Goods-to-person warehouses lose picking time because people walk to the shelves. They need a driverless lifting vehicle that drives beneath a standing rack, lifts it, carries it to a picker and presents any of its faces. It has a reel-shaped stand that reaches up to tall-legged racks. The stand must come off with hand tools, so that the same vehicle can later serve low racks. The rack must keep its heading while the vehicle turns beneath it.

People use the same aisles. Codes on the floor mark the way, and a code at the middle of each rack's underside names it. Some sites are on mezzanines, so mass counts. The floor is dry concrete, indoors.

This is a mid-priced product, made at 400 a year. The maker is a machine builder with ordinary sheet metal, welding, machining and assembly shops, and the usual suppliers of castings, mouldings, gears, finishes, drives and electronics.

| Item | Target or limit |
|---|---|
| Load | 600 kg; centre up to 1.2 m above the floor and 60 mm off the middle |
| Racks (given) | 1.2 m square; flat underside 685 mm above the floor; legs leave a 1,050 mm square clear |
| Support under the rack | at least 500 x 650 mm |
| Rack legs when carried | at least 25 mm off the floor, within 8 s |
| Speed | at least 1.4 m/s empty, 0.9 m/s laden |
| Quarter turn of a rack, vehicle standing | at most 3 s |
| Floor | 8 mm height difference between wheels; 3 degree ramps |
| Own mass | at most 250 kg |
| Supply | 48 V; 8 h of work; recharge within 2 h |
| Dock (given) | two sprung pins 40 mm apart, 71 mm above the floor; 54 V, 20 A |
| People | ISO 3691-4; stops before it touches a person, laden or empty; emergency stop at both ends, each to bear a 250 N blow |

# The design

**What the rack and the floor ask**

1. **Load cases.** I estimate the vehicle at 195 kg, but size wheels and brakes for 816 kg in motion, or 8.0 kN. The hardest stop is 1.5 m/s2, so the rack pushes with 600 x 1.5 = 900 N. At the lift plate, 0.28 m up, that makes 900 x 0.92 = 830 N m. A load 60 mm off centre adds 5,886 x 0.06 = 350 N m. The lift and turntable must bear about 1.2 kN m.

2. **Heights.** The load face lies at 660 mm lowered and 720 mm raised. It passes 25 mm under the rack and carries the legs 35 mm off the floor. The stroke is 60 mm.

**Grip without springs**

3. **Load-sharing rockers.** A laden stop at 1.2 m/s2 needs 816 x 1.2 = 980 N at the floor. At a friction of 0.5 the drive wheels must carry about 2 kN. Springs set for that would lift the empty vehicle, which weighs 1.9 kN, off its casters. Rigidly mounted wheels would hang over an 8 mm dip. So each side has a welded rocker, with the drive wheel 185 mm behind its pivot and a front caster ahead of it. The rear casters stand under the chassis. The drive wheels then take about 26% of the laden weight, 2.1 kN, and 29% empty.

4. **Swing and pivot.** An 8 mm bump under a drive wheel, or the foot of a 3 degree ramp, tilts the rocker by about 2 degrees against the chassis. The stops allow 2.5. The wheel runs at 302 mm from the centre and the caster at 110. With their shares of 0.39 and 0.61, the resultant falls at 302 x 0.39 + 110 x 0.61 = 185 mm, right over the side rib at 183 to 189. The 25 mm pin of 42CrMo4 therefore sees little bending. It lies in the rib and in a block inboard of it, reamed in one pass after welding. End play is set between the pin's own collar and a washer, so no welded size enters it.

5. **Wheel drives.** A 750 W servo of 2.39 N m through a 16:1 planetary wheel reducer gives 2.39 x 16 x 0.94 = 36 N m, or 400 N at each 180 mm wheel. A laden 3 degree ramp takes 420 N plus about 160 N of rolling, against 800 N. At 2,720 rpm the vehicle runs at 1.6 m/s. On the level, a laden stop from 1.0 m/s puts at most 816 x 1.0² / 4 = 204 J into each motor brake, which is rated for 500 J. Down a 3 degree ramp, where weak brakes take 1.0² / (2 x 0.6) = 0.83 m, it is (408 + (420 - 160) x 0.83) / 2 = 312 J.

**Lifting level under a top-heavy rack**

6. **Four screws, one motor.** A central column would have only some 80 mm of guide above the floor camera. The 1.2 kN m would press its ends with 15 kN. Four separately driven screws could fall out of step and tilt the rack. I use four fixed Tr24x5 screws on a 390 mm circle, with bronze nuts geared to one toothed disc of 160 teeth. The worst corner bears 1.7 kN of weight, 1.5 from the stop and, if the load is offset toward it, 0.9 more: 4.1 kN. On 6.8 turns of thread that is 3.6 MPa. The opposite corner is then pulled up by 0.7 kN, which its neck bearing and circlip hold: a 61807 takes about 0.25 x 3.35 = 0.8 kN along its axis.

7. **Lift drive.** Rack, lift frame and stand weigh about 6.8 kN. A 400 W servo of 1.27 N m, geared 19.4:1 to the nuts, gives about 10 kN at 36% screw efficiency, and 10 mm/s. The lead angle of 4.2 degrees is below the friction angle of about 7 that this efficiency implies, which makes the screws self-locking.

8. **Side loads and end stops.** Two guide posts take the side force. Rack, lift frame and stand push with 694 x 1.5 = 1,040 N. If one post took it all with the lift raised, its 25 mm shank would see 1,040 x 207 / 1,534 = 140 MPa, which C45 bears: normalised, it yields at 305. At the bottom the nuts land on shoulders of the screws, so no bearing takes the blow. Caps on the posts end the upward travel.

**Turning the rack, not the vehicle**

9. **Slewing ring.** A sealed four-point ring takes weight and tipping moment together, in 35 mm of height. A 200 W servo geared 272:1 gives 155 N m. A rack of about 144 kg m2 reaches 60 degrees a second in about 1 s, so a quarter turn takes 2.5 s. Nothing above the ring is electric, so it turns endlessly without a slip ring.

10. **Reel stand.** A 360 x 4 drum of S355 between two 8 mm flanges stands on eight M10 screws and two dowels. Its foot is stressed to only about 4 MPa, so the diameter comes from the upward camera's view and from room for spanners outside it. The 600 x 760 x 12 top plate is aluminium: 13 kg, against 39 in steel.

**Power and people**

11. **Battery.** 48 V and 30 Ah hold 1.44 kWh, or 180 W over 8 h. At the dock's 20 A it charges in 1.5 h.

12. **Stopping.** A safety laser scanner looks ahead, 56 mm above the floor. At 1.6 m/s its field of 2.7 m holds 0.4 m of response, 0.1 m of error and 1.6² / (2 x 0.6) = 2.1 m of weak braking. Safety edges guard both ends. Each stop button stands on a 4 mm steel bracket on the chassis: 250 x 58 / 83 = 175 MPa under the blow, at the section through its screw holes.

13. **Cables.** Most of the long leads run in saddles along the rib tops. Slack loops lead to the rockers and the lift frame.

**Making 400 a year**

- Chassis, rockers and stand: mostly laser-cut S355, welded; tabs and slots locate the chassis plates. A cast frame would need patterns and more machining.
- Six solid feet for screws and posts: welded in, then bored through one jig plate, so the weld's pull is in none of the bores.
- Lift plate and turntable: faced flat for the slewing ring.
- Gears: hobbed. Pins, posts, nuts and screws: turned.
- Covers and end panels: vacuum-formed ABS with leaning walls. Injection tools this large don't pay at this volume; the small antenna pod is moulded.
- Bought: motors, reducers, casters, slewing ring, bearings, battery, drives, scanner, safety controller, cameras.

**Assembly and service**

1. Weld the chassis and rockers, cut their seats, coat them.
2. Fit pivot pins, rockers and wheels.
3. Fit the electrics on the base plate, then the guide posts.
4. Build the lift frame hanging in a rig and lower it over the posts. Turn each screw until the plate is level, and lock it.
5. Fit casters, computer, board and battery.
6. Bolt on the turntable, slide the covers on from both ends, and add the stand and top plate.

The lift motor comes out through a floor hatch. A rocker comes off sideways once the cover, its caster, its washer and the cover post and electrics outboard of it are removed and its motor is unplugged.

**Check against the brief**

| Target | Verdict |
|---|---|
| 600 kg, 1.2 m up, 60 mm off | Lift force met: 10 kN against 6.8. Stability to be tested: by rigid-body sums all wheels stay down to 2.1 m/s2 centred, but only 1.6 with the load 60 mm ahead, against 1.5 in the hardest stop. The give of tyres, casters and rack must be added to these sums before release |
| Under the rack, between its legs | Met: 660 mm high; turns within about 950 mm |
| Support | Met: 600 x 760 mm |
| Legs off the floor | Met: 35 mm, in 6 s |
| Speed | Met: 1.6 m/s empty, 1.0 laden |
| Quarter turn | 2.5 s by calculation. The rack's legs swing past 525 x √2 = 742 mm from the axis, within 10 mm of where a square corner of the scanner's shortest field would lie, and could trip it. The safety controller doesn't sense the turntable, so that field must always be rounded off at 742 - 100 = 642 mm from the axis, to allow for the scanner's error; it would still reach 150 mm ahead of the bumper. The model's fields aren't rounded yet. To be tested: that the legs pass without tripping it |
| Floor | Swing met: about 2 of 2.5 degrees. A sharp 8 mm edge is missed from a standstill: one laden front caster needs 1.6 x 21.4 / 24.5 = 1.4 kN to climb it and a rear one about 1.2, and the drive wheels grip with about 2.1 x 0.5 = 1.0 kN. Larger casters are needed, front and rear, unless the buyer, still to be asked, has no sharp edges. To be tested: the larger casters climbing a sharp 8 mm edge laden, and stability with one rear caster clear of the floor |
| Mass | Met by estimate: 195 kg, or 216 with the margin taken for wheels and brakes; to be weighed |
| 8 h of work | Not shown: the mean draw over a shift must be worked out and stay under 180 W. To be tested |
| Recharge, dock | Met: 1.5 h at 20 A; contacts 40 mm apart, 71 mm up |
| Stop buttons | Met for place and bracket: one at each end, 175 MPa in S235. To be tested: the bought button under the blow |
| Stand removable | Met: eight screws |
| Rack keeps its heading | Met for speed: the ring turns at 60 degrees a second, the vehicle on the spot at about 90 / 7 = 13. To be tested: that they keep in step |
| Codes | One camera looks at the floor, one up through the stand. To be tested: reading both |
| People, ISO 3691-4 | Missed. Laden, the rack is wider than the field, which reaches 100 mm beyond each side of the body, and overhangs the bumper by 143 mm, which the field's length leaves out. Backing or turning, the vehicle stops only once an edge is touched. Nothing guards the rack's corners, which swing at 0.85 x 1.05 = 0.9 m/s as it is turned. Before release, the scanner must have further fields for driving with a raised rack, which cover it but leave out its legs, as these hang in the scanning plane. Scanners must also watch the rear and sides, and the rack may swing only while people are kept out of its circle. Still to be worked out are the places of these scanners, and how the safety controller learns that a rack is up and which way it stands. The model has none of these changes yet: it still has only the scanner that looks ahead. Conformity to be tested |
| Cost | Not costed |

Trade-offs I accept:

- Until scanners watch the rear and sides too, backing and turning on the spot are held to 0.1 m/s at the bumper's corner, so a quarter turn of the vehicle takes about 7 s.
- The chassis rests on two rockers and two rear casters, so on an uneven floor one rear caster can hang clear.
- The scanner sees a 3 degree ramp 56 / tan 3° = 1,070 mm ahead, inside the 1.2 m field, and the 2.7 m field meets it 1.6 m before its foot. So the computer, whose map must show the ramps, has to slow to 0.5 m/s 2 m before the foot of each, up or down, and pass it no faster. This rule is still to be added to the model.
- Grip is the tightest margin. The controlled stop needs a friction of about 0.45 empty. A laden turn on the spot with the load off centre may need more, and is to be tested.

design.py (build123d, millimetres) builds the pieces and their assembly, and ends with product, the parts list, where each made piece names the folder of its shop programs. Its other words: bodies: what moves as one, the first standing still; joins: how the copies of a body hold; joints: a tree, each at 0 in the pose drawn; stops: copies that meet at the end of a range; couples: gears, screws, belts and cables; rolls: how it runs on the floor; cables: drawn only; order: each copy with the way it comes from, and how far; show: about six seconds of the product at work; along: threaded on before the wire is fixed; carries: the load of its use; yearly: how many are made in a year; spec: the ratings, loads, sizes and flows of such a product; turn: leaves its place by turning; drives: what moves each axis; tools: tool points with their payload. Part 1 of 4:

FILE: design.py
"""Under-ride lifting AGV with a reel stand: two drive wheels on load-sharing rockers, four casters, a four-screw lift and a turntable.
The front is toward -y, the wheel axle lies along x, and the origin is on the floor under the turntable's axis."""

import math
from collections import namedtuple
from functools import cache

from build123d import *


# ---- Shell
HALF_W, NOSE, END_R, CORNER_R = 315, 445, 520, 30
HEM_Z, CREASE_Z, FLAT_Z, DECK_Z = 50, 208, 248, 310
LEAN, SHOULDER, WALL, BLEND, SEAM = 10, 40, 3, 8, 1.5
DECK_R, DECK_REAR_R, DECK_CORNER_R, DECK_LEAN, DECK_OPENING_R = 256, 325, 70, 3, 240
PROW_Y, PROW_HALF, PROW_TIP_R, PROW_ROOT, PROW_BLEND = -335, 22, 18, (70, -235), 70
ARCH_R, ARCH_Z, LIP_X, FLARE_X, FLARE_R, FLARE_Z = 96, 96, 322, 290, 152, 62
BROW_W, BROW_Y, BROW_DRAFT = 122, -430, 3
WINDOW_W, WINDOW_H, WINDOW_T, WINDOW_Z, WINDOW_CUT = 102, 27, 2, 227, (94, 19, 4)
POD_W, POD_FRONT, POD_TAIL, POD_TAIL_W, POD_WALL = 44, -387, -292, 70, 3
POD_DRAFT, POD_LEAN = 1, 3  # its open edge leans with the prow, and the mould shuts off along it
OPENING_HALF, OPENING_TOP, OPENING_R, PANEL_LAP, BOND, DEBURR = 283, 165, 5, 8, 0.1, 0.3
BAR_Z, BAR_H, BAR_FROM, BAR_TO, BAR_DEPTH, BAR_PLAY = 144, 20, 4, 274, 18, 0.7
BAR_SHEET = 25  # a light guide keeps the sheet's thickness behind the fascia
STOP_AT, STOP_WELL, STOP_FLOOR, STOP_DEPTH = (-213, 96), (78, 66), (58, 52), 8
STOP_HOLE, STOP_GAP, LEGEND_D, LEGEND_T = 50, 1.5, 60, 1
STOP_BRACKET_W, STOP_BRACKET_T, STOP_BRACKET_TOE, STOP_BRACKET_BOLTS = 42, 4, 32, (13, 21)  # it stays behind the scanner's view
BLUE_AT, RESET_AT, BEEPER_AT, BEEPER_D, VENT_AT, VENT_D = (166, 113), (166, 83), (233, 84), 10, (65, 104), 8
SCAN_GAP, SCAN_ARCH = (520, 62, 4), (120, 80, 12)  # width, top and corner radius of the gap between fascia and bumper, and of the arch in its middle
SCAN_Z = (HEM_Z + SCAN_GAP[1]) / 2  # the scanner looks through the gap, 90 degrees to each side
MAIN_SWITCH_AT, RELEASE_AT = (215, 105), (250, 105)  # in the rear panel
BUMPER_Z, BUMPER_H, BUMPER_OUT, BUMPER_END = 29, 20, 12, 102
SHORT_POSTS, BRIDGE_POSTS = [(252, -100), (-252, -100), (216, 325), (-216, 325)], [(168, -335), (-168, -335)]
LONG_POSTS, POST_AF = [(225, 142), (-225, 142)], 14
COVER_HOLE, COVER_WASHER = 7, (15, 5.3, 1.2)  # each cover can be set 1 mm each way under its ISO 7093 washers

# ---- Stand
FLANGE_Z, FLANGE_D, FLANGE_T, HEAD_D, HEAD_T = 338, 574, 8, 456, 8
DRUM_D, DRUM_T, DRUM_H, STAND_BORE = 360, 4, 294, 340
GUSSET_W, GUSSET_H, GUSSET_T = 42, 56, 6
TOP_W, TOP_L, TOP_T, TOP_R = 600, 760, 12, 100
TOP_BORE = 220  # the upper camera looks through it
ACCESS_D = 18  # holes in the lower flange pass the deck's screws and their driver
STAND_PCD, STAND_PHASE = 430, 22.5
HEAD_Z = FLANGE_Z + FLANGE_T + DRUM_H
TOP_Z = HEAD_Z + HEAD_T

# ---- Chassis
BASE_Z, BASE_T, BASE_INSET, RAIL_T, RAIL_H = 25, 10, 11, 3, 25  # the rail ends below the scanner's gap
FLOOR = BASE_Z + BASE_T
RIB_X, RIB_T, RIB_TOP, CROSS_Y = 183, 6, 204, 230
RIB_OUT, CROSS_OUT = RIB_X + RIB_T, CROSS_Y + RIB_T
CASTER_X, CASTER_Y, CASTER_H, CASTER_D, CASTER_TRAIL, CASTER_BOLTS, WELL_R = 110, 325, 88, 65, 22, (46, 28), 70
CASTER_TREAD, CASTER_CROWN = (7, 35), 40  # each tread's sides, from the fork's middle, and its crown, on which a laden caster swivels before a drive wheel slips
CASTER_T, BRIDGE_T, BRIDGE_END = 7, 10, 372
BRIDGE_TOP = CASTER_H + BRIDGE_T
FRONT_BRIDGE_Z, FRONT_BRIDGE_END, NOTCH_Y, NOTCH_Z = 124, -364, -242, 72  # the caster arms swing under the front bridge, in notches of the side ribs
FRONT_BRIDGE_TOP = FRONT_BRIDGE_Z + RIB_T
TAB_L, TAB_H, TAB_PLAY, TAB_SLOT = 30, 8, 0.3, 10  # a rib's tab bears on the inner edge of its slot in the base; the rest of the slot takes the weld
SIDE_TABS, CROSS_TABS, EAR_Y = (-200, -90, 90, 200), (-115, 115), 290
RIB_LUGS_Y, RIB_LUGS_Z, GROMMET_AT, GROMMET_D = (255, 295), 190, (200, 160), 50
HATCH_X, HATCH_OPENING, HATCH_BOLTS, HATCH_T = 7, (84, 68), (50, 28), 2  # the lift motor comes out through the floor

# ---- Drive wheel
WHEEL_D, TYRE_W, TYRE_X, RIM_D, RIM_BORE = 180, 50, 277, 156, 136
AXLE_Z = WHEEL_D / 2
CAP_D, CAP_T, HUB_W, WEB_T, HUB_PCD, HUB_PILOT = 154, 3, 46, 12, 56, 40
OUTPUT_X, CARRIER_X, MOTOR_X = 300, 226, 196
REDUCER_D, REDUCER_PCD, REDUCER_FLANGE_T = 90, 106, 10

# ---- Rockers. Each carries a drive wheel behind its pivot and a front caster ahead of it; the rear casters stand under the chassis.
# The drive wheels bear 29% of the weight empty and 26% laden, so the controlled stop needs a friction of 0.45 and 0.4. The drives keep starts and curves to 0.5 m/s2.
# With 600 kg centred 1.2 m up, all wheels stay down to 2.1 m/s2 of braking and 1.5 m/s2 sideways. The load may lie 110 ahead in the controlled stop,
# and 75 ahead in the hardest stop on the brakes; at rest, 250 ahead or 200 aside.
PIVOT_Y, PIVOT_D, PIVOT_PLAY, ROCK = -185, 25, 0.05, 2.5  # the swing takes a 10 mm step or the foot of a 3 degree ramp
ROCKER_T, ROCKER_EYE, CARRIER_HALF, CARRIER_HIGH = 15, 30, 66, 58
BEAM_X, BEAM_END, BEAM_LOW, ARM_Y, ARM_ROOT, ARM_TAB = 197, -328, 56, -288, 60, 36
BUSH, BUSH_FLANGE, END_PLAY = (PIVOT_D, 28, 21.5), (35, 1.5), 0.2  # ISO 3547 flanged bush
BUSH_RADIUS, BUSH_CONE = 1.5, 1.7  # the bend under its flange, and the 45 degree cone that its seat needs
# Each pin lies in a side rib and in a block inboard of it, which are reamed in one pass in the welded chassis. The rocker swings on the pin's outer end,
# between its collar and its washer, so only turned lengths give the end play.
BLOCK_X, BLOCK_HALF, BLOCK_FOOT, BLOCK_TOP = 112, 24, 36, 38
COLLAR_X, COLLAR_T, PIVOT_WASHER_T = RIB_OUT + 1.5, 3, 5
TUBE_D, TUBE_COLLAR, TUBE_L, TUBE_X = 40, 46, 74, COLLAR_X + COLLAR_T + END_PLAY + BUSH_FLANGE[1]
PIVOT_END = TUBE_X + TUBE_L + BUSH_FLANGE[1] + END_PLAY
KEEPER_T, KEEPER_W, KEEPER_PITCH = 5, 30, 22
BUFFER_D, BUFFER_H, BUFFER_Y, BUFFER_X = 25, 15, -310, (203, 168)  # one on the base under the beam, one on the caster arm

# ---- Lift. Its gears lie behind a steel skirt.
STROKE, OVERRUN = 60, 2
LIFT_M, DISC_TEETH, SLEEVE_TEETH, LIFT_TEETH, GEAR_W, BACKLASH = 2, 160, 35, 18, 20, 0.15
LIFT_R = LIFT_M * (DISC_TEETH + SLEEVE_TEETH) / 2
LIFT_MOTOR_Y = -LIFT_M * (DISC_TEETH + LIFT_TEETH) / 2
SCREW_D, LEAD, SCREW_TOP, SCREW_THREAD_Z, SHANK_D = 24, 5, 320, 226, 25
SCREW_ROOT, NUT_BORE, NUT_ROOT, FLANK, ROOT_W = 18.5, 19, 24.5, 15, 1.8  # ISO 2904 Tr24x5, with 0.2 of play along the axis
THREAD_CHAMFER = 3  # both ends of each thread are coned at 45 degrees to past its root, so that no feather edge is left
PLATE_Z, PLATE_T, PLATE_D, PLATE_STOCK = 276, 13, 467, 15  # lift plate and turntable are machined flat from this stock
NECK_HOLE, SCREW_KEY, SET_GROOVE, SHANK_PLAY = 40, (8, 8), (23, 10), 0.1
PLATE_TOP = PLATE_Z + PLATE_T
THRUST, RADIAL, DISC_BEARING = (35, 52, 12), (35, 47, 7), (65, 100, 18)  # bearings 51107, 61807 and 6013
SLEEVE_GEAR_Z = PLATE_Z - THRUST[2] - GEAR_W
NUT_FLANGE_D, NUT_FLANGE_T, NUT_THREAD, NUT_PCD, NUT_NOSE = 58, 16, 30, 47, (34, 10)
NUT_Z = SLEEVE_GEAR_Z - NUT_FLANGE_T
NECK_CLIP, HUB_CLIP = (33, 1.5, 43), (62, 2.5, 77)  # DIN 471, 35 and 65: groove, thickness, outside
DISC_Z, RETAINER_T, RETAINER_PCD, RETAINER_BORE = SLEEVE_GEAR_Z - 1, 3, 114, 92
DISC_HUB_PILOT, DISC_HUB_BORE, DISC_HUB_FLANGE = 50, 40, (110, 10)
# Six solid feet are welded to the base plate. Their bores and conical seats are then cut from one drill jig, so the welds' pull is in none of them.
FOOT_D, FOOT_H, FOOT_SPIGOT, FOOT_CONE, SET_Z, PIN_Z, PIN_D = 45, 45, (36, 8), 1.5, 31, 19, 6
GUIDE_ANGLE, GUIDE_Z, GUIDE_D, GUIDE_FLANGE, GUIDE_PILOT, GUIDE_PCD = 67.5, 200, 40, (68, 10), 38, 54
GUIDE_FLOAT = 1  # on the diameter: each guide sleeve finds its post before its screws are tightened
LINER_D, LINER_H, GUIDE_LIP, GUIDE_CAP = 32, 45, 4, (31, 8)
GUIDE_TOP = GUIDE_Z + GUIDE_LIP + LINER_H + STROKE + OVERRUN
BRACKET_Z, BRACKET_FOOT, BRACKET_HALF, BRACKET_BACK, BRACKET_WALL, BRACKET_TOE = 228, 12, 38, -50, -24, 34
FLAG_X, FLAG_Y, FLAG_W, FLAG_T, FLAG_TIP = 64, -217, 32, 3, 122
LIMIT_Z, LIMIT_SLOT = (FLAG_TIP, FLAG_TIP + STROKE), 8  # the flag's tip passes a switch at each end of the stroke; both are set in slots
SKIRT_T, SKIRT_H, SKIRT_DROP, SKIRT_PHASE, SKIRT_BORE = 1.5, 44, 1, 10, PLATE_D + 0.6

# ---- Turntable
TURN_M, RING_TEETH, TURN_TEETH = 2.5, 136, 20
TURN_MOTOR_Y = TURN_M * (RING_TEETH + TURN_TEETH) / 2
RING_BORE, RING_BALLS, RING_INNER_PCD, RING_OUTER_PCD, RING_H, RING_STEP = 200, 269, 226, 302, 35, 4
TABLE_Z = PLATE_TOP + RING_H
TABLE_T = FLANGE_Z - TABLE_Z
HOME_ANGLE, RING_DOWEL_IN = 112.5, 12  # two dowels are pressed so far into each race

# ---- Motors and reducers
Servo = namedtuple("Servo", "frame length pilot pcd screw shaft key reach flange")
WHEEL_SERVO, LIFT_SERVO, TURN_SERVO = Servo(80, 150, 70, 90, 6, 19, 6, 35, 10), Servo(60, 120, 50, 70, 5, 14, 5, 30, 8), Servo(60, 104, 50, 70, 5, 14, 5, 30, 8)
WHEEL_RATIO, LIFT_RATIO, TURN_RATIO = 16, 10, 40
LIFT_REDUCER_L, TURN_REDUCER_L, SMALL_PILOT, SMALL_PCD = 60, 78, 40, 52
SHAFT_D, SHAFT_SHOULDER, SHAFT_END, KEY_W, KEY_TO, PINION_HUB, WASHER_T = 14, 14, 40, 5, 9.3, 4, 2  # DIN 6885 key 5 x 5

# ---- Electrics
# The pack holds fifteen prismatic cells of 21 x 140 x 100 in a row; its board and fuse lie above them, ahead of the sloping edge.
BATTERY, BATTERY_SLOPE, BATTERY_Y, TRAY_T, TRAY_LIP, TRAY_BOLTS, TRAY_PLAY = (346, 154, 134), 32, 320, 4, 30, (108, 25), 2
TRAY_PAD = (100, 18, 3)  # sponge rubber, squeezed by a third
BATTERY_Z = BRIDGE_TOP + TRAY_T
BATTERY_TOP = BATTERY_Z + BATTERY[2]
DRIVES_AT, DRIVE_BOLTS, SAFETY_AT = [(245, -285), (-256, 276)], (62, 18), (-268, 146)
CAMERA_BOLTS, CAMERA_Z, HAT_T, HAT_HALF, HAT_BOLTS = (22, 38), 133, 3, 52, (20, 68)
CONTACTORS, FUSE_AT, CONVERTER_AT, RADIO_AT, BAY_BOLT, BOX_BOLT = [(250, 172), (250, 240)], (262, 288), (-250, -279), (118, -302), 30, 52
COMPUTER_AT, COMPUTER_BOLTS = (-50, -304), (85, 40)
SCANNER_Y, SCANNER_D, SCANNER_H, SCANNER_BOLT, SCANNER_WINDOW = -393, 80, 80, 48, 24
CHARGE_Y, CHARGE_BLOCK, CHARGE_BOLT, CONTACT_X, CONTACT_Z, CONTACT_D = 415, (96, 30, 50), 38, 20, 71, 18
SHELF_Z, SHELF_T, SHELF_FRONT, DEPTH_Y, DEPTH_BOLT = 207, 2, -345, -402, 22.5
BOARD, BOARD_Y, BOARD_T, BOARD_BOLTS, STANDOFF_H = (180, 92), -294, 1.6, (72, 40), 8
BOARD_Z = SHELF_Z + STANDOFF_H
LIGHT_BOARD, LIGHT_BOLT, LIGHT_RISE = (256, 32), 122, 6
ANTENNA_Y = -361
SADDLES_Y, SADDLES_X, SADDLE_EYE, SADDLE_WALL = (-180, -90, 90, 180), (-100, 100), (14, 26), 1.5

# ---- Fasteners: pitch, clearance hole, cap head, key
METRIC = {3: (0.5, 3.4, 5.5, 2.5), 4: (0.7, 4.5, 7, 3), 5: (0.8, 5.5, 8.5, 4), 6: (1, 6.6, 10, 5), 8: (1.25, 9, 13, 6), 10: (1.5, 11, 16, 8)}
COUNTERBORE = {5: (10, 5.5), 6: (11, 6.5), 8: (15, 9)}
SINK, EDGE = 2.24, 0.5  # ISO 10642 head over thread; lead-in chamfer, and the break of a cut edge that a hand meets
SLIP, DOWEL_GRIP, BUSH_GRIP, BUSH_PLAY = 0.03, 0.02, 0.06, 0.12  # on the diameter; a bush closes by 0.03 as it is pressed in
DOWEL, DOWEL_SLOT = (6, 20), 2  # of two dowels, one locates in a hole; the other only clocks, in a slot that points to the first
SHAFT_M5, SHAFT_H6, HOUSING_N7 = 0.015, -0.01, -0.02  # the turning ring of a bearing is tight, the standing one slides in

LOW, HIGH = (Align.CENTER, Align.CENTER, Align.MIN), (Align.CENTER, Align.CENTER, Align.MAX)
UP, DOWN, LEFT, RIGHT, FORE, AFT = (0, 0, 1), (0, 0, -1), (1, 0, 0), (-1, 0, 0), (0, -1, 0), (0, 1, 0)


# ================================================================ patterns and features
def polar(r, angle):
    return r * math.cos(math.radians(angle)), r * math.sin(math.radians(angle))


def ring(pcd, count, phase=0, about=(0, 0)):
    return [(about[0] + x, about[1] + y) for x, y in (polar(pcd / 2, phase + 360 * k / count) for k in range(count))]


def four(x, y, about=(0, 0)):
    return [(about[0] + i * x, about[1] + j * y) for j in (-1, 1) for i in (-1, 1)]


def pair(x, y, about=(0, 0)):
    return [(about[0] - x, about[1] - y), (about[0] + x, about[1] + y)]


def level(z, points):
    return [(x, y, z) for x, y in points]


# Like holes. kind: clear, sunk or cbore for a screw of size d; tap; plain or ream of diameter d. at: their mouths; out: the face's normal.
Holes = namedtuple("Holes", "kind d at out depth blind", defaults=[False])


def mouths(holes):
    """Where the head of a screw bears in each hole."""
    sunk = COUNTERBORE[holes.d][1] if holes.kind == "cbore" else 0
    return [Plane(p, z_dir=holes.out).offset(-sunk).location for p in holes.at]


def drill(*tables):
    for h in tables:
        with Locations(*[Plane(p, z_dir=h.out) for p in h.at]):
            width = METRIC[h.d][1] if h.kind in ("clear", "sunk", "cbore") else h.d
            Cylinder(width / 2, h.depth, align=HIGH, mode=Mode.SUBTRACT)
            if h.kind == "sunk":
                Cone(h.d / 2, SINK * h.d / 2, (SINK - 1) * h.d / 2, align=HIGH, mode=Mode.SUBTRACT)
            if h.kind == "cbore":
                Cylinder(COUNTERBORE[h.d][0] / 2, COUNTERBORE[h.d][1], align=HIGH, mode=Mode.SUBTRACT)
            if h.kind == "ream":
                Cone(h.d / 2, h.d / 2 + EDGE, EDGE, align=HIGH, mode=Mode.SUBTRACT)
            if h.kind == "tap" and h.blind:
                pitch = METRIC[h.d][0]
                Cylinder(round(h.d - pitch, 1) / 2, h.depth + 3 * pitch, align=HIGH, mode=Mode.SUBTRACT)


def slot(holes, along, travel):
    """Draws the holes out to slots; one that fits has a lead-in."""
    planes = [Plane(p, x_dir=along, z_dir=holes.out) for p in holes.at]
    with BuildSketch(*planes) as outline:
        SlotCenterToCenter(travel, METRIC[holes.d][1] if holes.kind == "clear" else holes.d)
    extrude(outline.sketch, holes.depth, dir=-Vector(holes.out), mode=Mode.SUBTRACT)
    if holes.kind == "ream":
        with BuildSketch(*planes) as mouth:
            SlotCenterToCenter(travel, holes.d + 2 * EDGE)
        extrude(mouth.sketch, -EDGE, taper=45, mode=Mode.SUBTRACT)


def dowel_seats(points, out, depth, blind=False):
    """The hole and the slot that slip over two dowels."""
    return [Holes("ream", DOWEL[0] + SLIP, [p], out, depth, blind) for p in points]


def threads(*tables):
    return [{"male": False, "d": h.d, "pitch": METRIC[h.d][0], "from": p, "to": tuple(Vector(p) - Vector(h.out) * h.depth)} for h in tables if h.kind == "tap" for p in h.at]


def section(*corners, edge=EDGE):
    """Half the section of a round piece, from (diameter, z) corners taken anticlockwise, with its square outer edges chamfered."""
    points, outline = [Vector(d / 2, z) for d, z in corners], []
    for before, here, after in zip(points[-1:] + points, points, points[1:] + points[:1]):
        a, b = here - before, after - here
        if edge and here.X > 0 and a.normalized().cross(b.normalized()).Z > 0.99 and min(a.length, b.length) > 2 * edge:
            outline += [here - a.normalized() * edge, here + b.normalized() * edge]
        else:
            outline.append(here)
    with BuildSketch(Plane.XZ) as half:
        Polygon(*outline, align=None)
    return half.sketch


def steps(bore, start, *shoulders):
    """Corners of a shaft or sleeve with one bore; each shoulder is (diameter, z at which it ends)."""
    ends = [start, *(z for _, z in shoulders)]
    return [(bore, start), *(c for (d, z), before in zip(shoulders, ends) for c in ((d, before), (d, z))), (bore, ends[-1])]


def rounded_outline(points, radius, on=Plane.XY):
    with BuildSketch(on) as outline:
        Polygon(*points, align=None)
        fillet(outline.vertices(), radius)
    return outline.sketch


def strip(points, t, on, inner=None):
    """Section of sheet of thickness t along a middle line; the inner radius of its bends is t, unless it is given."""
    with BuildSketch(on) as bent:
        with BuildLine():
            FilletPolyline(*points, radius=(inner or t) + t / 2)
        trace(line_width=t)
    return bent.sketch


@cache
def tooth_gaps(module, teeth, z=0):
    """The gaps of an involute spur gear, 20 degrees, with a tooth on +x."""
    pitch, alpha = module * teeth / 2, math.radians(20)
    base, root, tip = pitch * math.cos(alpha), pitch - 1.25 * module, pitch + 1.2 * module
    involute = lambda r: math.tan(a := math.acos(base / r)) - a
    half_gap = lambda r: math.degrees((math.pi * module / 2 + BACKLASH) / (2 * pitch) + involute(max(r, base)) - involute(pitch))
    start = max(base, root)
    with BuildSketch() as gap:
        with BuildLine():
            for side in (1, -1):
                Spline(*[polar(r, side * half_gap(r)) for r in (start + (tip - start) * (k / 4) ** 1.5 for k in range(5))])
                if start > root:
                    Line(polar(root, side * half_gap(root)), polar(start, side * half_gap(start)))
            for r in (root, tip):
                Line(polar(r, half_gap(r)), polar(r, -half_gap(r)))
        make_face()
    with BuildSketch(Plane.XY.offset(z)) as gaps:
        with PolarLocations(0, teeth, 180 / teeth):
            add(gap.sketch)
    return gaps.sketch


def tip_d(module, teeth):
    return module * (teeth + 2)


# ================================================================ shell
END_CENTRE = END_R - NOSE
SKIRT_Z = HEM_Z - 20


def leaning(z):
    return LEAN * (z - HEM_Z) / (CREASE_Z - HEM_Z)


def end_y(x, inset):
    """How far the rounded end lies from the axle, at x."""
    return math.sqrt((END_R - inset) ** 2 - x**2) - END_CENTRE


def plan(inset, z=0, corner=None):
    """The body's outline: straight sides and bowed ends."""
    half = HALF_W - inset
    y = end_y(half, inset)
    with BuildSketch(Plane.XY.offset(z)) as outline:
        with BuildLine():
            for side in (1, -1):
                Line((side * half, -y), (side * half, y))
                ThreePointArc((half, side * y), (0, side * (NOSE - inset)), (-half, side * y))
        make_face()
        fillet(outline.vertices(), corner or CORNER_R - inset)
    return outline.sketch


def deck_plan(front, inset, z):
    """The raised deck: round with a prow in front, square-shouldered behind."""
    r = DECK_R - inset
    with BuildSketch(Plane.XY.offset(z)) as outline:
        if front:
            Circle(r)
            tip, root = (PROW_HALF - 0.65 * inset, PROW_Y + inset), (PROW_ROOT[0] - 0.65 * inset, PROW_ROOT[1] + inset)
            Polygon((-tip[0], tip[1]), tip, root, (-root[0], root[1]), align=None)
            fillet(outline.vertices().filter_by_position(Axis.Y, -r, -r / 2), PROW_BLEND + inset)
            fillet(outline.vertices().group_by(Axis.Y)[0], PROW_TIP_R - inset)
        else:
            Circle(DECK_REAR_R - inset)
            Rectangle(2 * r, 3 * DECK_REAR_R, mode=Mode.INTERSECT)
            fillet(outline.vertices(), DECK_CORNER_R - inset)
    return outline.sketch


def arch(r, z, on, splay=4):
    """A round arch whose legs run down to the floor."""
    with BuildSketch(on) as outline:
        with BuildLine():
            bow = CenterArc((0, z), r, splay, 180 - 2 * splay)
            start, end = polar(r, splay), polar(r, 180 - splay)
            foot = start[0] + (z + start[1]) * math.tan(math.radians(splay))
            Polyline((end[0], z + end[1]), (-foot, 0), (foot, 0), (start[0], z + start[1]))
        make_face()
    return outline.sketch


def brow_face(t=0):
    """The flat, nearly upright face on the shoulder that carries the sensor window."""
    return Plane((0, BROW_Y + t, WINDOW_Z), x_dir=(1, 0, 0), z_dir=(0, *polar(1, 180 - BROW_DRAFT)))


@cache
def hull(front, t=0):
    """The solid under a cover's skin, t inside it."""
    slant = t * math.tan(math.radians(22.5))
    with BuildPart() as body:
        rows = [(leaning(SKIRT_Z) + t, SKIRT_Z), (leaning(CREASE_Z - slant) + t, CREASE_Z - slant), (LEAN + SHOULDER + slant, FLAT_Z - t)]
        loft([plan(inset, z, CORNER_R - t) for inset, z in rows], ruled=True)
        fillet([e for e in body.edges() if e.bounding_box().min.Z > CREASE_Z - 5 and e.bounding_box().size.Z < 1], BLEND + WALL - t)
    with BuildPart() as deck:
        loft([deck_plan(front, t - 1, FLAT_Z - 20), deck_plan(front, t + DECK_LEAN, DECK_Z - t)], ruled=True)
        fillet(deck.edges().group_by(Axis.Z)[-1], BLEND - t)
    with BuildPart() as flare:
        lip = Plane((LIP_X + 1.5 - t, 0, 0), x_dir=(0, 1, 0), z_dir=(1, 0, 0.02))
        less = 0.3 * t
        loft([arch(FLARE_R - less, FLARE_Z - less, Plane.YZ.offset(FLARE_X - t)), arch(ARCH_R + 4 - less, ARCH_Z - less, lip)], ruled=True)
        fillet([e for e in flare.faces().sort_by(Axis.X)[-1].edges() if e.center().Z > 1], WALL + 1 - t)
    with BuildPart() as brow:
        with BuildSketch(Plane.XY.offset(CREASE_Z - 12)):
            with Locations((0, BROW_Y - 1.6 + t)):
                Rectangle(BROW_W - 2 * t, 70, align=(Align.CENTER, Align.MIN))
        extrude(amount=FLAT_Z - 0.5 - t - (CREASE_Z - 12), taper=BROW_DRAFT)
        fillet([e for e in brow.edges() if e.center().Z > CREASE_Z and e.center().Y < BROW_Y + 50], BLEND - t)
    with BuildPart() as whole:
        add([body.part, deck.part, flare.part, flare.part.mirror(Plane.YZ), *([brow.part] if front else [])])
        split(bisect_by=Plane.XY.offset(SKIRT_Z + 5))
    return whole.part


def cover_holes(front):
    way = -1 if front else 1
    tables = [Holes("plain", COVER_HOLE, level(FLAT_Z, [p for p in SHORT_POSTS + BRIDGE_POSTS if p[1] * way > 0]), UP, WALL + 1)]
    return tables + [Holes("plain", 8, [(0, ANTENNA_Y, FLAT_Z)], UP, WALL + 1) if front else Holes("plain", COVER_HOLE, level(DECK_Z, LONG_POSTS), UP, WALL + 1)]


def cover(front):
    way = -1 if front else 1
    with BuildPart() as shell:
        add(hull(front))
        add(hull(front, WALL), mode=Mode.SUBTRACT)
        with Locations((0, way * (SEAM + NOSE / 2), HEM_Z)):
            Box(3 * HALF_W, NOSE, DECK_Z, align=LOW, mode=Mode.INTERSECT)
        with Locations((0, 0, DECK_Z - 10)):
            Cylinder(DECK_OPENING_R, 20, align=LOW, mode=Mode.SUBTRACT)
        for side in (1, -1):
            extrude(arch(ARCH_R, ARCH_Z, Plane.YZ.offset(side * FLARE_X), 0), 50, dir=(side, 0, 0), mode=Mode.SUBTRACT)
        with BuildSketch(Plane.XZ.offset(-way * (end_y(OPENING_HALF, 20)))):
            RectangleRounded(2 * OPENING_HALF, 2 * OPENING_TOP, OPENING_R)
        extrude(amount=-way * 150, mode=Mode.SUBTRACT)
        if front:
            with BuildSketch(Plane.XZ.offset(-BROW_Y - 8)):
                with Locations((0, WINDOW_Z)):
                    RectangleRounded(*WINDOW_CUT)
            extrude(amount=20, mode=Mode.SUBTRACT)
        drill(*cover_holes(front))
    return shell.part


def make_front_cover():
    return cover(True)


def make_rear_cover():
    return cover(False)


PANEL_INSET, PANEL_HALF, PANEL_TOP = WALL + BOND, OPENING_HALF + PANEL_LAP, OPENING_TOP + PANEL_LAP


def on_panel(x, z, depth=0):
    """The plane that touches the fascia at x and z, sunk by depth."""
    inset = PANEL_INSET + leaning(z)
    y, r = end_y(x, inset), END_R - inset
    return Plane((x, -y, z), x_dir=(y + END_CENTRE, x, 0), z_dir=(x / r, -(y + END_CENTRE) / r, leaning(HEM_Z + 1))).offset(-depth)


@cache
def panel_hull(t=0):
    """The solid behind a panel's face, t inside it, with the well of the stop button."""
    low, high = HEM_Z - 20, PANEL_TOP + 20
    with BuildPart() as well:
        for (width, height), depth in ((tuple(2 * a - b for a, b in zip(STOP_WELL, STOP_FLOOR)), -STOP_DEPTH), (STOP_FLOOR, STOP_DEPTH)):
            with BuildSketch(on_panel(*STOP_AT, depth + t)):
                SlotOverall(width + 0.7 * t, height + 0.9 * t)
        loft(ruled=True)
    with BuildPart() as body:
        with Locations((0, END_CENTRE, low)):
            Cone(*(END_R - PANEL_INSET - t - leaning(z) for z in (low, high)), high - low, align=LOW)
        add(well.part, mode=Mode.SUBTRACT)
    return body.part


def panel_holes(front):
    round_hole = lambda d, x, z, depth=0: Holes("plain", d, [tuple((p := on_panel(x, z, depth)).origin)], tuple(p.z_dir), WALL + 1)
    stop = round_hole(STOP_HOLE, *STOP_AT, STOP_DEPTH)  # it passes over the stop button as the cover slides on
    vents = [round_hole(VENT_D, side * VENT_AT[0], VENT_AT[1]) for side in (-1, 1)]
    return [stop, round_hole(16.2, *BLUE_AT), round_hole(16.2, *RESET_AT), round_hole(BEEPER_D, *BEEPER_AT), *vents] if front else [stop, round_hole(16.2, *MAIN_SWITCH_AT), round_hole(16.2, *RELEASE_AT)]


def panel_slots(front):
    """x, z, width, height and corner radius of each routed opening."""
    bars = [(side * (BAR_FROM + BAR_TO) / 2, BAR_Z + BAR_PLAY / 2 - BOND, BAR_TO - BAR_FROM + 4, BAR_H + BAR_PLAY, 2.2) for side in (1, -1)]
    notches = [(0, (top + HEM_Z - r - 1) / 2, width, top - HEM_Z + r + 1, r) for width, top, r in (SCAN_GAP, SCAN_ARCH)]  # they run out at the hem
    return [*notches, *bars] if front else [(0, CONTACT_Z, 2 * CONTACT_X + CONTACT_D + 8, CONTACT_D + 6, 8)]


def panel(front):
    with BuildPart() as sheet:
        add(panel_hull())
        add(panel_hull(WALL), mode=Mode.SUBTRACT)
        with Locations((0, -NOSE, HEM_Z)):
            Box(2 * PANEL_HALF, NOSE, PANEL_TOP - HEM_Z, align=LOW, mode=Mode.INTERSECT)
        for x, z, width, height, r in panel_slots(front):
            with BuildSketch(Plane.XZ):
                with Locations((x, z)):
                    RectangleRounded(width, height, r)
            extrude(amount=NOSE, mode=Mode.SUBTRACT)
            show_face = min(sheet.faces().sort_by(SortBy.AREA)[-2:], key=lambda f: f.bounding_box().min.Y)
            chamfer([e for e in show_face.edges() if abs(e.center().X - x) < width / 2 + 0.1 and abs(e.center().Z - z) < height / 2 + 0.1], DEBURR)
        for h in panel_holes(front):
            with Locations(Plane(h.at[0], z_dir=h.out)):
                Cylinder(h.d / 2, 2 * h.depth, mode=Mode.SUBTRACT)
    return sheet.part


def make_fascia():
    return panel(True)


def make_rear_panel():
    return panel(False)


# A stop button stands on the chassis, behind its panel, so that a blow on it doesn't load the cover.
STOP_SEAT = on_panel(*STOP_AT, STOP_DEPTH + WALL + STOP_GAP + LEGEND_T)
STOP_FOOT = Plane((STOP_SEAT.origin.X, STOP_SEAT.origin.Y, FLOOR), x_dir=STOP_SEAT.x_dir, z_dir=UP)
STOP_RISE, STOP_LEAN = STOP_SEAT.origin.Z - FLOOR, leaning(HEM_Z + 1)
STOP_BUTTON_HOLE = Holes("plain", 22.3, [(0, -1, STOP_RISE + STOP_LEAN)], (0, -1, STOP_LEAN), STOP_BRACKET_T + 2)  # IEC 60947-5-1, 22 mm controls
STOP_FOOT_HOLES = Holes("clear", 5, level(STOP_BRACKET_T, pair(STOP_BRACKET_BOLTS[0], 0, (0, STOP_BRACKET_BOLTS[1]))), UP, STOP_BRACKET_T)


def make_stop_bracket():
    middle = STOP_BRACKET_T / 2
    upright = [(middle * math.hypot(1, STOP_LEAN) + (z - STOP_RISE) * STOP_LEAN, z) for z in (STOP_RISE + STOP_BRACKET_W / 2, middle)]
    with BuildPart() as bracket:
        extrude(strip([*upright, (STOP_BRACKET_TOE, middle)], STOP_BRACKET_T, Plane.YZ), STOP_BRACKET_W / 2, both=True)
        drill(STOP_BUTTON_HOLE, STOP_FOOT_HOLES)
    return bracket.part


BAR_ENDS = [Vector(x, BAR_DEPTH - end_y(x, leaning(BAR_Z))) for x in (BAR_FROM, BAR_TO)]
BAR_BACK = Plane((BAR_ENDS[0] + BAR_ENDS[1]) / 2, x_dir=BAR_ENDS[1] - BAR_ENDS[0], z_dir=(BAR_ENDS[1] - BAR_ENDS[0]).cross(Vector(UP)))
GUIDE_BAR_HOLES = Holes("tap", 3, [tuple(BAR_BACK.from_local_coords((x, 0))) for x in (-LIGHT_BOLT, 0, LIGHT_BOLT)], tuple(-BAR_BACK.z_dir), 8, True)


BAR_SHOULDER_R = END_R - PANEL_INSET - WALL - BOND - leaning(BAR_Z + BAR_SHEET / 2)


def light_guide_blank():
    front = [(x, -end_y(x, leaning(BAR_Z))) for x in (BAR_FROM, (BAR_FROM + BAR_TO) / 2, BAR_TO)]
    with BuildPart() as blank:
        with BuildSketch(Plane.XY.offset(-BAR_SHEET / 2)):
            with BuildLine():
                ThreePointArc(*front)
                Polyline(front[2], BAR_ENDS[1], BAR_ENDS[0], front[0])
            make_face()
        extrude(amount=BAR_SHEET, dir=UP)
        with Locations(BAR_BACK):
            with Locations(*pair(LIGHT_BOLT / 2, 0)):
                Box(LIGHT_BOLT - 10, 2 * BAR_SHEET, 7, mode=Mode.SUBTRACT)
    return blank.part


def make_light_guide():
    """One half of the light bar: a tongue in the fascia's slot, shoulders behind it, two bays for the LEDs and three feet for their board."""
    with BuildPart() as guide:
        add(light_guide_blank())
        for side in (1, -1):
            with BuildSketch(Plane.XY.offset(side * BAR_H / 2)):
                with Locations((0, END_CENTRE)):
                    Circle(END_R)
                    Circle(BAR_SHOULDER_R, mode=Mode.SUBTRACT)
            extrude(amount=side * BAR_SHEET, mode=Mode.SUBTRACT)
        drill(GUIDE_BAR_HOLES)
    return guide.part


LIGHT_BOARD_HOLES = Holes("plain", 3.2, [(x, -LIGHT_RISE, 0) for x in (-LIGHT_BOLT, 0, LIGHT_BOLT)], DOWN, BOARD_T)


def make_light_board():
    with BuildPart() as board:
        Box(*LIGHT_BOARD, BOARD_T, align=LOW)
        drill(LIGHT_BOARD_HOLES)
    return board.part


def make_sensor_window():
    with BuildPart() as pane:
        with BuildSketch():
            RectangleRounded(WINDOW_W, WINDOW_H, 2)
        extrude(amount=WINDOW_T)
    return pane.part


POD_INSIDE = DECK_Z - FLAT_Z
POD_H, POD_REAR = POD_INSIDE + POD_WALL, PROW_Y + 2


def pod_hood(t=0):
    """The solid under the pod's skin, t inside it; it is open toward the deck."""
    with BuildPart() as hood:
        with BuildSketch() as foot:
            with Locations((0, POD_FRONT + t)):
                Rectangle(POD_W - 2 * t, POD_REAR - POD_FRONT + POD_INSIDE * math.tan(math.radians(POD_DRAFT)), align=(Align.CENTER, Align.MIN))
            fillet(foot.vertices().group_by(Axis.Y)[0], 7 - t)
        extrude(amount=POD_H - t, taper=POD_DRAFT)
        split(bisect_by=Plane((0, POD_REAR, POD_INSIDE), z_dir=(0, *polar(1, 180 - POD_LEAN))))
        fillet([e for e in hood.edges().group_by(Axis.Z)[-1] if e.center().Y < POD_REAR - 5], POD_WALL + 1 - t)
    return hood.part


def pod_tail():
    root = POD_W / 2 - 5.5
    with BuildSketch(Plane.XY.offset(POD_INSIDE)) as tail:
        Polygon((-root, POD_REAR - 3), (root, POD_REAR - 3), (POD_TAIL_W / 2, POD_TAIL), (-POD_TAIL_W / 2, POD_TAIL), align=None)
        fillet(tail.vertices().group_by(Axis.Y)[-1], 5)
    return tail.sketch


def make_pod():
    """The black hood at the deck's prow. It covers the antenna, and its tail lies on the deck."""
    with BuildPart() as pod:
        add(pod_hood())
        add(pod_hood(POD_WALL), mode=Mode.SUBTRACT)
        extrude(pod_tail(), POD_WALL, dir=UP)
    return pod.part


def edge_band(outer, inner, height):
    """A band round the rear end, from wheel to wheel."""
    with BuildPart() as band:
        extrude(plan(outer), height)
        extrude(plan(inner), height, mode=Mode.SUBTRACT)
        split(bisect_by=Plane((0, BUMPER_END, 0), z_dir=AFT))
    return band.part


RAIL_HOLE = Holes("plain", 6, [(HALF_W - BASE_INSET + RAIL_T, BUMPER_END + 102, BASE_T + 5)], LEFT, RAIL_T)


def make_bumper_rail():
    with BuildPart() as rail:
        add(edge_band(BASE_INSET - RAIL_T, BASE_INSET, RAIL_H))
        drill(RAIL_HOLE)
    return rail.part


def make_safety_edge():
    with BuildPart() as edge:
        extrude(plan(-BUMPER_OUT), BUMPER_H)
        fillet(edge.edges().filter_by(Axis.Z, reverse=True), 8)
        add(edge_band(-2 * BUMPER_OUT, BASE_INSET - RAIL_T, BUMPER_H), mode=Mode.INTERSECT)
    return edge.part


def post_holes(length):
    return [Holes("tap", 6, [(0, 0, 0)], DOWN, 14, True), Holes("tap", 5, [(0, 0, length)], UP, 12, True)]


def cover_post(length):
    with BuildPart() as post:
        with BuildSketch():
            RegularPolygon(POST_AF / 2, 6, major_radius=False)
        extrude(amount=length)
        drill(*post_holes(length))
    return post.part


SHORT_POST_L, LONG_POST_L, BRIDGE_POST_L = FLAT_Z - WALL - FLOOR, DECK_Z - WALL - FLOOR, FLAT_Z - WALL - FRONT_BRIDGE_TOP


def make_short_post():
    return cover_post(SHORT_POST_L)


def make_long_post():
    return cover_post(LONG_POST_L)


def make_bridge_post():
    return cover_post(BRIDGE_POST_L)


# ================================================================ stand
STAND_BOLTS, STAND_DOWELS = ring(STAND_PCD, 8, STAND_PHASE), ring(STAND_PCD, 2, 90)
FLANGE_BOLT_HOLES = Holes("clear", 10, level(FLANGE_T, STAND_BOLTS), UP, FLANGE_T)
FLANGE_DOWEL_HOLES = Holes("plain", 8.3, level(0, STAND_DOWELS), DOWN, FLANGE_T)
FLANGE_ACCESS_HOLES = Holes("plain", ACCESS_D, level(FLANGE_T, four(*LONG_POSTS[0])), UP, FLANGE_T)
HEAD_HOLES = Holes("clear", 8, level(0, STAND_BOLTS), DOWN, HEAD_T)
TOP_HOLES = Holes("sunk", 8, level(TOP_T, STAND_BOLTS), UP, TOP_T)


def annulus(outside, bore, t, *tables):
    with BuildPart() as plate:
        with BuildSketch():
            Circle(outside / 2)
            Circle(bore / 2, mode=Mode.SUBTRACT)
        extrude(amount=t)
        drill(*tables)
    return plate.part


def make_lower_flange():
    with BuildPart() as flange:
        add(annulus(FLANGE_D, STAND_BORE, FLANGE_T, FLANGE_ACCESS_HOLES))
        chamfer(flange.faces().filter_by(Plane.XY).edges(), EDGE)
        drill(FLANGE_BOLT_HOLES, FLANGE_DOWEL_HOLES)
    return flange.part


def make_upper_flange():
    with BuildPart() as flange:
        add(annulus(HEAD_D, STAND_BORE, HEAD_T))
        chamfer(flange.faces().filter_by(Plane.XY).edges(), EDGE)
        drill(HEAD_HOLES)
    return flange.part


def make_drum():
    return annulus(DRUM_D, DRUM_D - 2 * DRUM_T, DRUM_H)


def make_gusset():
    snip, toe = 6, 3
    with BuildPart() as gusset:
        with BuildSketch():
            Polygon((snip, 0), (GUSSET_W, 0), (GUSSET_W, toe), (toe, GUSSET_H), (0, GUSSET_H), (0, snip), align=None)
        extrude(amount=GUSSET_T)
    return gusset.part


def make_top_plate():
    with BuildPart() as plate:
        with BuildSketch():
            RectangleRounded(TOP_W, TOP_L, TOP_R)
            Circle(TOP_BORE / 2, mode=Mode.SUBTRACT)
        extrude(amount=TOP_T)
        chamfer(plate.faces().filter_by(Plane.XY).edges(), EDGE)
        drill(TOP_HOLES)
    return plate.part


# ================================================================ chassis
CASTERS = four(CASTER_X, CASTER_Y)
SCREW_ANGLES, GUIDE_ANGLES = (45, 135, 225, 315), (GUIDE_ANGLE, GUIDE_ANGLE + 180)
SCREWS, GUIDES = [polar(LIFT_R, a) for a in SCREW_ANGLES], [polar(LIFT_R, a) for a in GUIDE_ANGLES]
FOOT_TURNS = [math.copysign(90, y) for _, y in SCREWS + GUIDES]  # each foot's set screw and pin face a window of the nearer cross rib
COVER_POST_HOLES = Holes("sunk", 6, level(0, SHORT_POSTS + LONG_POSTS), DOWN, BASE_T)
DRIVE_FEET = [p for at in DRIVES_AT for p in four(*DRIVE_BOLTS[::-1], at)]
BAY_FEET = [p for at in (*CONTACTORS, FUSE_AT) for p in pair(BAY_BOLT, 0, at)] + pair(0, BOX_BOLT, SAFETY_AT) + pair(0, BOX_BOLT, CONVERTER_AT)
BRIDGE_FEET = four(*COMPUTER_BOLTS, COMPUTER_AT) + pair(0, BOX_BOLT, RADIO_AT)
STOP_FEET = [(end * p.X, end * p.Y) for end in (1, -1) for p in map(STOP_FOOT.from_local_coords, STOP_FOOT_HOLES.at)]
HATCH_AT, HATCH_HOLES = (HATCH_X, LIFT_MOTOR_Y), Holes("clear", 4, level(0, four(*HATCH_BOLTS)), DOWN, HATCH_T)
UNIT_FEET = DRIVE_FEET + BAY_FEET + four(*HAT_BOLTS) + pair(SCANNER_BOLT, 0, (0, SCANNER_Y))
BASE_TAPS = [
    Holes("tap", 4, level(BASE_T, four(*HATCH_BOLTS, HATCH_AT)), UP, BASE_T),
    Holes("tap", 5, level(BASE_T, UNIT_FEET + STOP_FEET), UP, BASE_T),
    Holes("tap", 6, level(BASE_T, pair(CHARGE_BOLT, 0, (0, CHARGE_Y)) + pair(BUFFER_X[0], 0, (0, BUFFER_Y))), UP, BASE_T),
]
BASE_HOLES = [COVER_POST_HOLES, *BASE_TAPS]
WHEEL_GAP, CARRIER_GAP = (TYRE_X - 5, WHEEL_D // 2 - 3), (MOTOR_X + 9, CARRIER_HALF + 2)  # the inner corner of each step of a wheel's cut-out


def make_base_plate():
    with BuildPart() as plate:
        with BuildSketch() as outline:
            add(plan(BASE_INSET))
            with Locations(*pair(HALF_W, 0)):
                RectangleRounded(2 * (HALF_W - WHEEL_GAP[0]), 2 * WHEEL_GAP[1], 8, mode=Mode.SUBTRACT)
                RectangleRounded(2 * (HALF_W - CARRIER_GAP[0]), 2 * CARRIER_GAP[1], 8, mode=Mode.SUBTRACT)  # 5 clear of the reducer's screws
            corners = four(HALF_W - BASE_INSET, WHEEL_GAP[1]) + four(WHEEL_GAP[0], CARRIER_GAP[1])
            fillet([v for v in outline.vertices() if (round(v.X), round(v.Y)) in corners], 2)
            with Locations(*[(side * (RIB_X + TAB_SLOT / 2), y) for side in (1, -1) for y in SIDE_TABS]):
                Rectangle(TAB_SLOT, TAB_L + TAB_PLAY, mode=Mode.SUBTRACT)
            with Locations(*[(x, end * (CROSS_Y + TAB_SLOT / 2)) for end in (1, -1) for x in CROSS_TABS]):
                Rectangle(TAB_L + TAB_PLAY, TAB_SLOT, mode=Mode.SUBTRACT)
            with Locations(*pair(BLOCK_X + ROCKER_T / 2, 0, (0, PIVOT_Y))):
                Rectangle(ROCKER_T + TAB_PLAY, TAB_L + TAB_PLAY, mode=Mode.SUBTRACT)
            with Locations(*SCREWS, *GUIDES):
                Circle((FOOT_SPIGOT[0] + TAB_PLAY) / 2, mode=Mode.SUBTRACT)
            with Locations(*CASTERS):
                Circle(WELL_R, mode=Mode.SUBTRACT)
            with Locations(HATCH_AT):
                RectangleRounded(*HATCH_OPENING, 6, mode=Mode.SUBTRACT)
            RectangleRounded(110, 96, 15, mode=Mode.SUBTRACT)  # the floor camera looks, and is changed, through here
        extrude(amount=BASE_T)
        chamfer(plate.faces().filter_by(Plane.XY).edges(), EDGE)  # it also leads the tabs and spigots in
        drill(*BASE_HOLES)
        for h in BASE_TAPS:  # deburred where the taps come out
            with Locations(*[p[:2] for p in h.at]):
                Cone(h.d / 2 + EDGE, h.d / 2, EDGE, align=LOW, mode=Mode.SUBTRACT)
    return plate.part


def make_motor_hatch():
    with BuildPart() as hatch:
        with BuildSketch():
            RectangleRounded(2 * HATCH_BOLTS[0] + 13, HATCH_OPENING[1] + 8, 7)
        extrude(amount=HATCH_T)
        drill(HATCH_HOLES)
    return hatch.part


# Ribs are drawn flat: x along the rib, y the height above the floor.
SIDE_RIB_TAPS = Holes("tap", 6, [(side * y, RIB_LUGS_Z, RIB_T) for side in (-1, 1) for y in RIB_LUGS_Y], UP, RIB_T)
SIDE_RIB_PIVOT = Holes("ream", PIVOT_D, [(PIVOT_Y, AXLE_Z, RIB_T)], UP, RIB_T)

def make_side_rib():
    rear = [(345, FLOOR), (345, 55), (CASTER_Y, NOTCH_Z), (CASTER_Y, BRIDGE_TOP + 12), (308, RIB_TOP)]
    front = [(-308, RIB_TOP), (-CASTER_Y, FRONT_BRIDGE_TOP), (NOTCH_Y, FRONT_BRIDGE_TOP), (NOTCH_Y, NOTCH_Z), (-CASTER_Y, NOTCH_Z), (-345, 55), (-345, FLOOR)]
    with BuildPart() as rib:
        with BuildSketch() as outline:
            Polygon(*rear, *front, align=None)
            fillet([v for v in outline.vertices() if v.X == NOTCH_Y], 4)
            with Locations(*[(y, FLOOR) for y in SIDE_TABS]):
                Rectangle(TAB_L, 2 * TAB_H)
            with Locations((EAR_Y, CASTER_H + BRIDGE_T / 2)):
                Rectangle(2 * TAB_L, BRIDGE_T + TAB_PLAY, align=(Align.MIN, Align.CENTER), mode=Mode.SUBTRACT)  # for the caster bridge's ear
            RectangleRounded(116, 2 * (AXLE_Z + 68), 15, mode=Mode.SUBTRACT)  # the wheel motor passes through
            with Locations(*pair(GROMMET_AT[0], 0, (0, GROMMET_AT[1]))):
                Circle(GROMMET_D / 2, mode=Mode.SUBTRACT)
            for x, z, width, height in ((-120, 158, 70, 40), (120, 117, 66, 110), (192, 87, 44, 56), (274, 148, 48, 48)):
                with Locations((x, z)):
                    RectangleRounded(width, height, 15, mode=Mode.SUBTRACT)
        extrude(amount=RIB_T)
        drill(SIDE_RIB_TAPS, SIDE_RIB_PIVOT)
    return rib.part


CROSS_RIB_HOLES = Holes("plain", 12.5, [(FLAG_X, z, RIB_T) for z in LIMIT_Z], UP, RIB_T)


def make_cross_rib():
    with BuildPart() as rib:
        with BuildSketch():
            with Locations((0, FLOOR)):
                Rectangle(2 * RIB_X, RIB_TOP - FLOOR, align=(Align.CENTER, Align.MIN))
            with Locations(*[(x, FLOOR) for x in CROSS_TABS]):
                Rectangle(TAB_L, 2 * TAB_H)
            for z, t in ((CASTER_H, BRIDGE_T), (FRONT_BRIDGE_Z, RIB_T)):
                with Locations(*[(x, z + t / 2) for x in CROSS_TABS]):
                    Rectangle(TAB_L + TAB_PLAY, t + TAB_PLAY, mode=Mode.SUBTRACT)
            for x, z, width, height in ((-62, 166, 190, 50), (127, 166, 62, 50), (-92, 63, 134, 30), (92, 63, 134, 30)):
                with Locations((x, z)):
                    RectangleRounded(width, height, 12, mode=Mode.SUBTRACT)
        extrude(amount=RIB_T)
        slot(CROSS_RIB_HOLES, AFT, LIMIT_SLOT)
    return rib.part


BRIDGE_TAPS = [
    Holes("tap", 4, level(BRIDGE_T, four(*TRAY_BOLTS, (0, BATTERY_Y))), UP, BRIDGE_T),
    Holes("tap", 8, level(BRIDGE_T, [p for x in (-CASTER_X, CASTER_X) for p in four(*CASTER_BOLTS, (x, CASTER_Y))]), UP, BRIDGE_T),
]
FRONT_BRIDGE_TAPS, BRIDGE_POST_HOLES = Holes("tap", 5, level(RIB_T, BRIDGE_FEET), UP, RIB_T), Holes("sunk", 6, level(0, BRIDGE_POSTS), DOWN, RIB_T)


def make_caster_bridge():
    half = [(RIB_X, CROSS_OUT), (RIB_X, EAR_Y + TAB_PLAY), (RIB_OUT, EAR_Y + TAB_PLAY), (RIB_OUT, CASTER_Y), (RIB_X - 16, BRIDGE_END)]
    with BuildPart() as bridge:
        with BuildSketch():
            Polygon(*half, *[(-x, y) for x, y in half[::-1]], align=None)
            with Locations(*[(x, CROSS_OUT) for x in CROSS_TABS]):
                Rectangle(TAB_L, 2 * RIB_T)
        extrude(amount=BRIDGE_T)
        drill(*BRIDGE_TAPS)
    return bridge.part


def make_front_bridge():
    """It carries the computer and the radio, and stops the rockers' casters from rising further."""
    half = [(RIB_X - 24, FRONT_BRIDGE_END), (RIB_X - 3, -345), (RIB_OUT, -CASTER_Y), (RIB_OUT, NOTCH_Y - 6), (RIB_X, NOTCH_Y - 6), (RIB_X, -CROSS_OUT)]
    with BuildPart() as bridge:
        with BuildSketch():
            Polygon(*half, *[(-x, y) for x, y in half[::-1]], align=None)
            with Locations(*[(x, -CROSS_OUT) for x in CROSS_TABS]):
                Rectangle(TAB_L, 2 * RIB_T)
            with Locations((FLAG_X, -CROSS_OUT)):
                RectangleRounded(34, 146, 8, mode=Mode.SUBTRACT)  # round the lower limit switch
            with Locations(COMPUTER_AT):
                RectangleRounded(130, 60, 15, mode=Mode.SUBTRACT)
            with Locations((0, SCANNER_Y)):
                Circle(SCANNER_D / 2 + 2, mode=Mode.SUBTRACT)
        extrude(amount=RIB_T)
        drill(FRONT_BRIDGE_TAPS, BRIDGE_POST_HOLES)
    return bridge.part


CASTER_PLATE_HOLES = Holes("clear", 8, level(CASTER_H - CASTER_T, four(*CASTER_BOLTS)), DOWN, CASTER_T)


def make_caster_plate():
    with BuildPart() as plate:
        with BuildSketch(Plane.XY.offset(CASTER_H - CASTER_T)):
            RectangleRounded(110, 76, 9)
        extrude(amount=CASTER_T)
        revolve(section(*steps(0, 67, (40, 71), (30, 76), (68, CASTER_H - CASTER_T)), edge=0))
        drill(CASTER_PLATE_HOLES)
    return plate.part


def make_caster_fork():
    with BuildPart() as fork:
        with BuildSketch(Plane.YZ):
            with Locations((CASTER_TRAIL, CASTER_D / 2)):
                Circle(15)
            Polygon((-26, 66), (CASTER_TRAIL - 10, CASTER_D / 2 - 11), (CASTER_TRAIL + 15, CASTER_D / 2), (32, 66), align=None)
        extrude(amount=5, both=True)
        revolve(section((0, 65.5), (72, 65.5), (72, 75.95), (30.1, 75.95), (30.1, 71.05), (40.1, 71.05), (40.1, 66.95), (0, 66.95), edge=0))
        with Locations((0, CASTER_TRAIL, CASTER_D / 2)):
            Cylinder(6.05, 10, rotation=(0, 90, 0), mode=Mode.SUBTRACT)
    return fork.part


def make_caster_wheel():
    inner, outer = CASTER_TREAD
    rim = CASTER_D / 2 - CASTER_CROWN + math.sqrt(CASTER_CROWN**2 - ((outer - inner) / 2) ** 2)
    with BuildPart() as twin:  # its two wheels turn each on its own, and are drawn as one
        half = [(12, 5.2), (24, 5.2), (24, inner), (2 * rim, inner), (2 * rim, outer), (46, outer), (42, 32), (0, 32)]
        revolve(section(*[(d, -z) for d, z in half[::-1]], *half, edge=0))
        for side in (1, -1):
            with BuildSketch(Plane.XZ):
                with BuildLine():
                    crown = ThreePointArc((rim, side * inner), (CASTER_D / 2, side * (inner + outer) / 2), (rim, side * outer))
                    Line(crown @ 1, crown @ 0)
                make_face()
            revolve()
    return twin.part


# ================================================================ wheel drive: z of a round piece points outward
WEB_Z = OUTPUT_X - TYRE_X
HUB_BOLT_HOLES = Holes("clear", 8, level(WEB_Z + WEB_T, ring(HUB_PCD, 6)), UP, WEB_T)
HUB_CAP_TAPS = Holes("tap", 3, level(HUB_W, ring((RIM_D + RIM_BORE) / 2, 3, 90)), UP, 9, True)
CAP_HOLES = Holes("sunk", 3, level(CAP_T, [p[:2] for p in HUB_CAP_TAPS.at]), UP, CAP_T)


def make_wheel_hub():
    with BuildPart() as hub:
        web_out = WEB_Z + WEB_T
        revolve(section((RIM_BORE, 0), (RIM_D, 0), (RIM_D, HUB_W), (RIM_BORE, HUB_W), (RIM_BORE, web_out), (HUB_PILOT, web_out), (HUB_PILOT, WEB_Z), (RIM_BORE, WEB_Z)))
        drill(HUB_BOLT_HOLES, HUB_CAP_TAPS)
    return hub.part


def make_tyre():
    with BuildPart() as tyre:
        revolve(section(*steps(RIM_D, 0, (WHEEL_D, TYRE_W)), edge=0))
        fillet(tyre.edges().filter_by(GeomType.CIRCLE).group_by(SortBy.RADIUS)[-1], 5)
    return tyre.part


def make_wheel_cap():
    with BuildPart() as cap:
        Cylinder(CAP_D / 2, CAP_T, align=LOW)
        drill(CAP_HOLES)
    return cap.part


# Carrier and beam are drawn flat: x along the robot, y up from the axle. Each of a rocker's three plates serves both hands.
CARRIER_SEATS = [Holes("ream", REDUCER_D, [(0, 0, z)], out, ROCKER_T) for z, out in ((ROCKER_T, UP), (0, DOWN))]
CARRIER_TAPS = Holes("tap", 6, level(ROCKER_T, ring(REDUCER_PCD, 6)), UP, ROCKER_T)
ARM_TOP = CASTER_H + ROCKER_T


def rocker_plate(corners):
    """An outline with an eye for the tube."""
    with BuildSketch() as outline:
        Polygon(*corners, align=None)
        fillet([v for v in outline.vertices() if v.X != PIVOT_Y], 8)
        with Locations((PIVOT_Y, 0)):
            Circle(ROCKER_EYE)
            Circle((TUBE_D + TAB_PLAY) / 2, mode=Mode.SUBTRACT)
    return outline.sketch


def make_wheel_carrier():
    flat, low, high = 38, -CARRIER_HIGH, CARRIER_HIGH
    corners = [(PIVOT_Y, ROCKER_EYE), (PIVOT_Y, -ROCKER_EYE), (-CARRIER_HALF, -ROCKER_EYE), (-flat, low), (flat, low), (CARRIER_HALF, -20), (CARRIER_HALF, 20), (flat, high), (-flat, high)]
    with BuildPart() as carrier:
        extrude(rocker_plate(corners), ROCKER_T, dir=UP)
        drill(*CARRIER_SEATS, CARRIER_TAPS)
    return carrier.part


def make_rocker_beam():
    low = BEAM_LOW - AXLE_Z
    corners = [(PIVOT_Y, -ROCKER_EYE), (PIVOT_Y, ROCKER_EYE), (BEAM_END, ROCKER_EYE), (BEAM_END, low), (NOTCH_Y, low)]
    with BuildPart() as beam:
        with BuildSketch():
            add(rocker_plate(corners))
            with Locations((ARM_Y, CASTER_H + ROCKER_T / 2 - AXLE_Z)):
                Rectangle(ARM_TAB + TAB_PLAY, ROCKER_T + TAB_PLAY, mode=Mode.SUBTRACT)
        extrude(amount=ROCKER_T, dir=UP)
    return beam.part


ARM_TAPS = [Holes("tap", 8, level(ROCKER_T, four(*CASTER_BOLTS, (CASTER_X, -CASTER_Y))), UP, ROCKER_T), Holes("tap", 6, [(BUFFER_X[1], BUFFER_Y, ROCKER_T)], UP, ROCKER_T)]
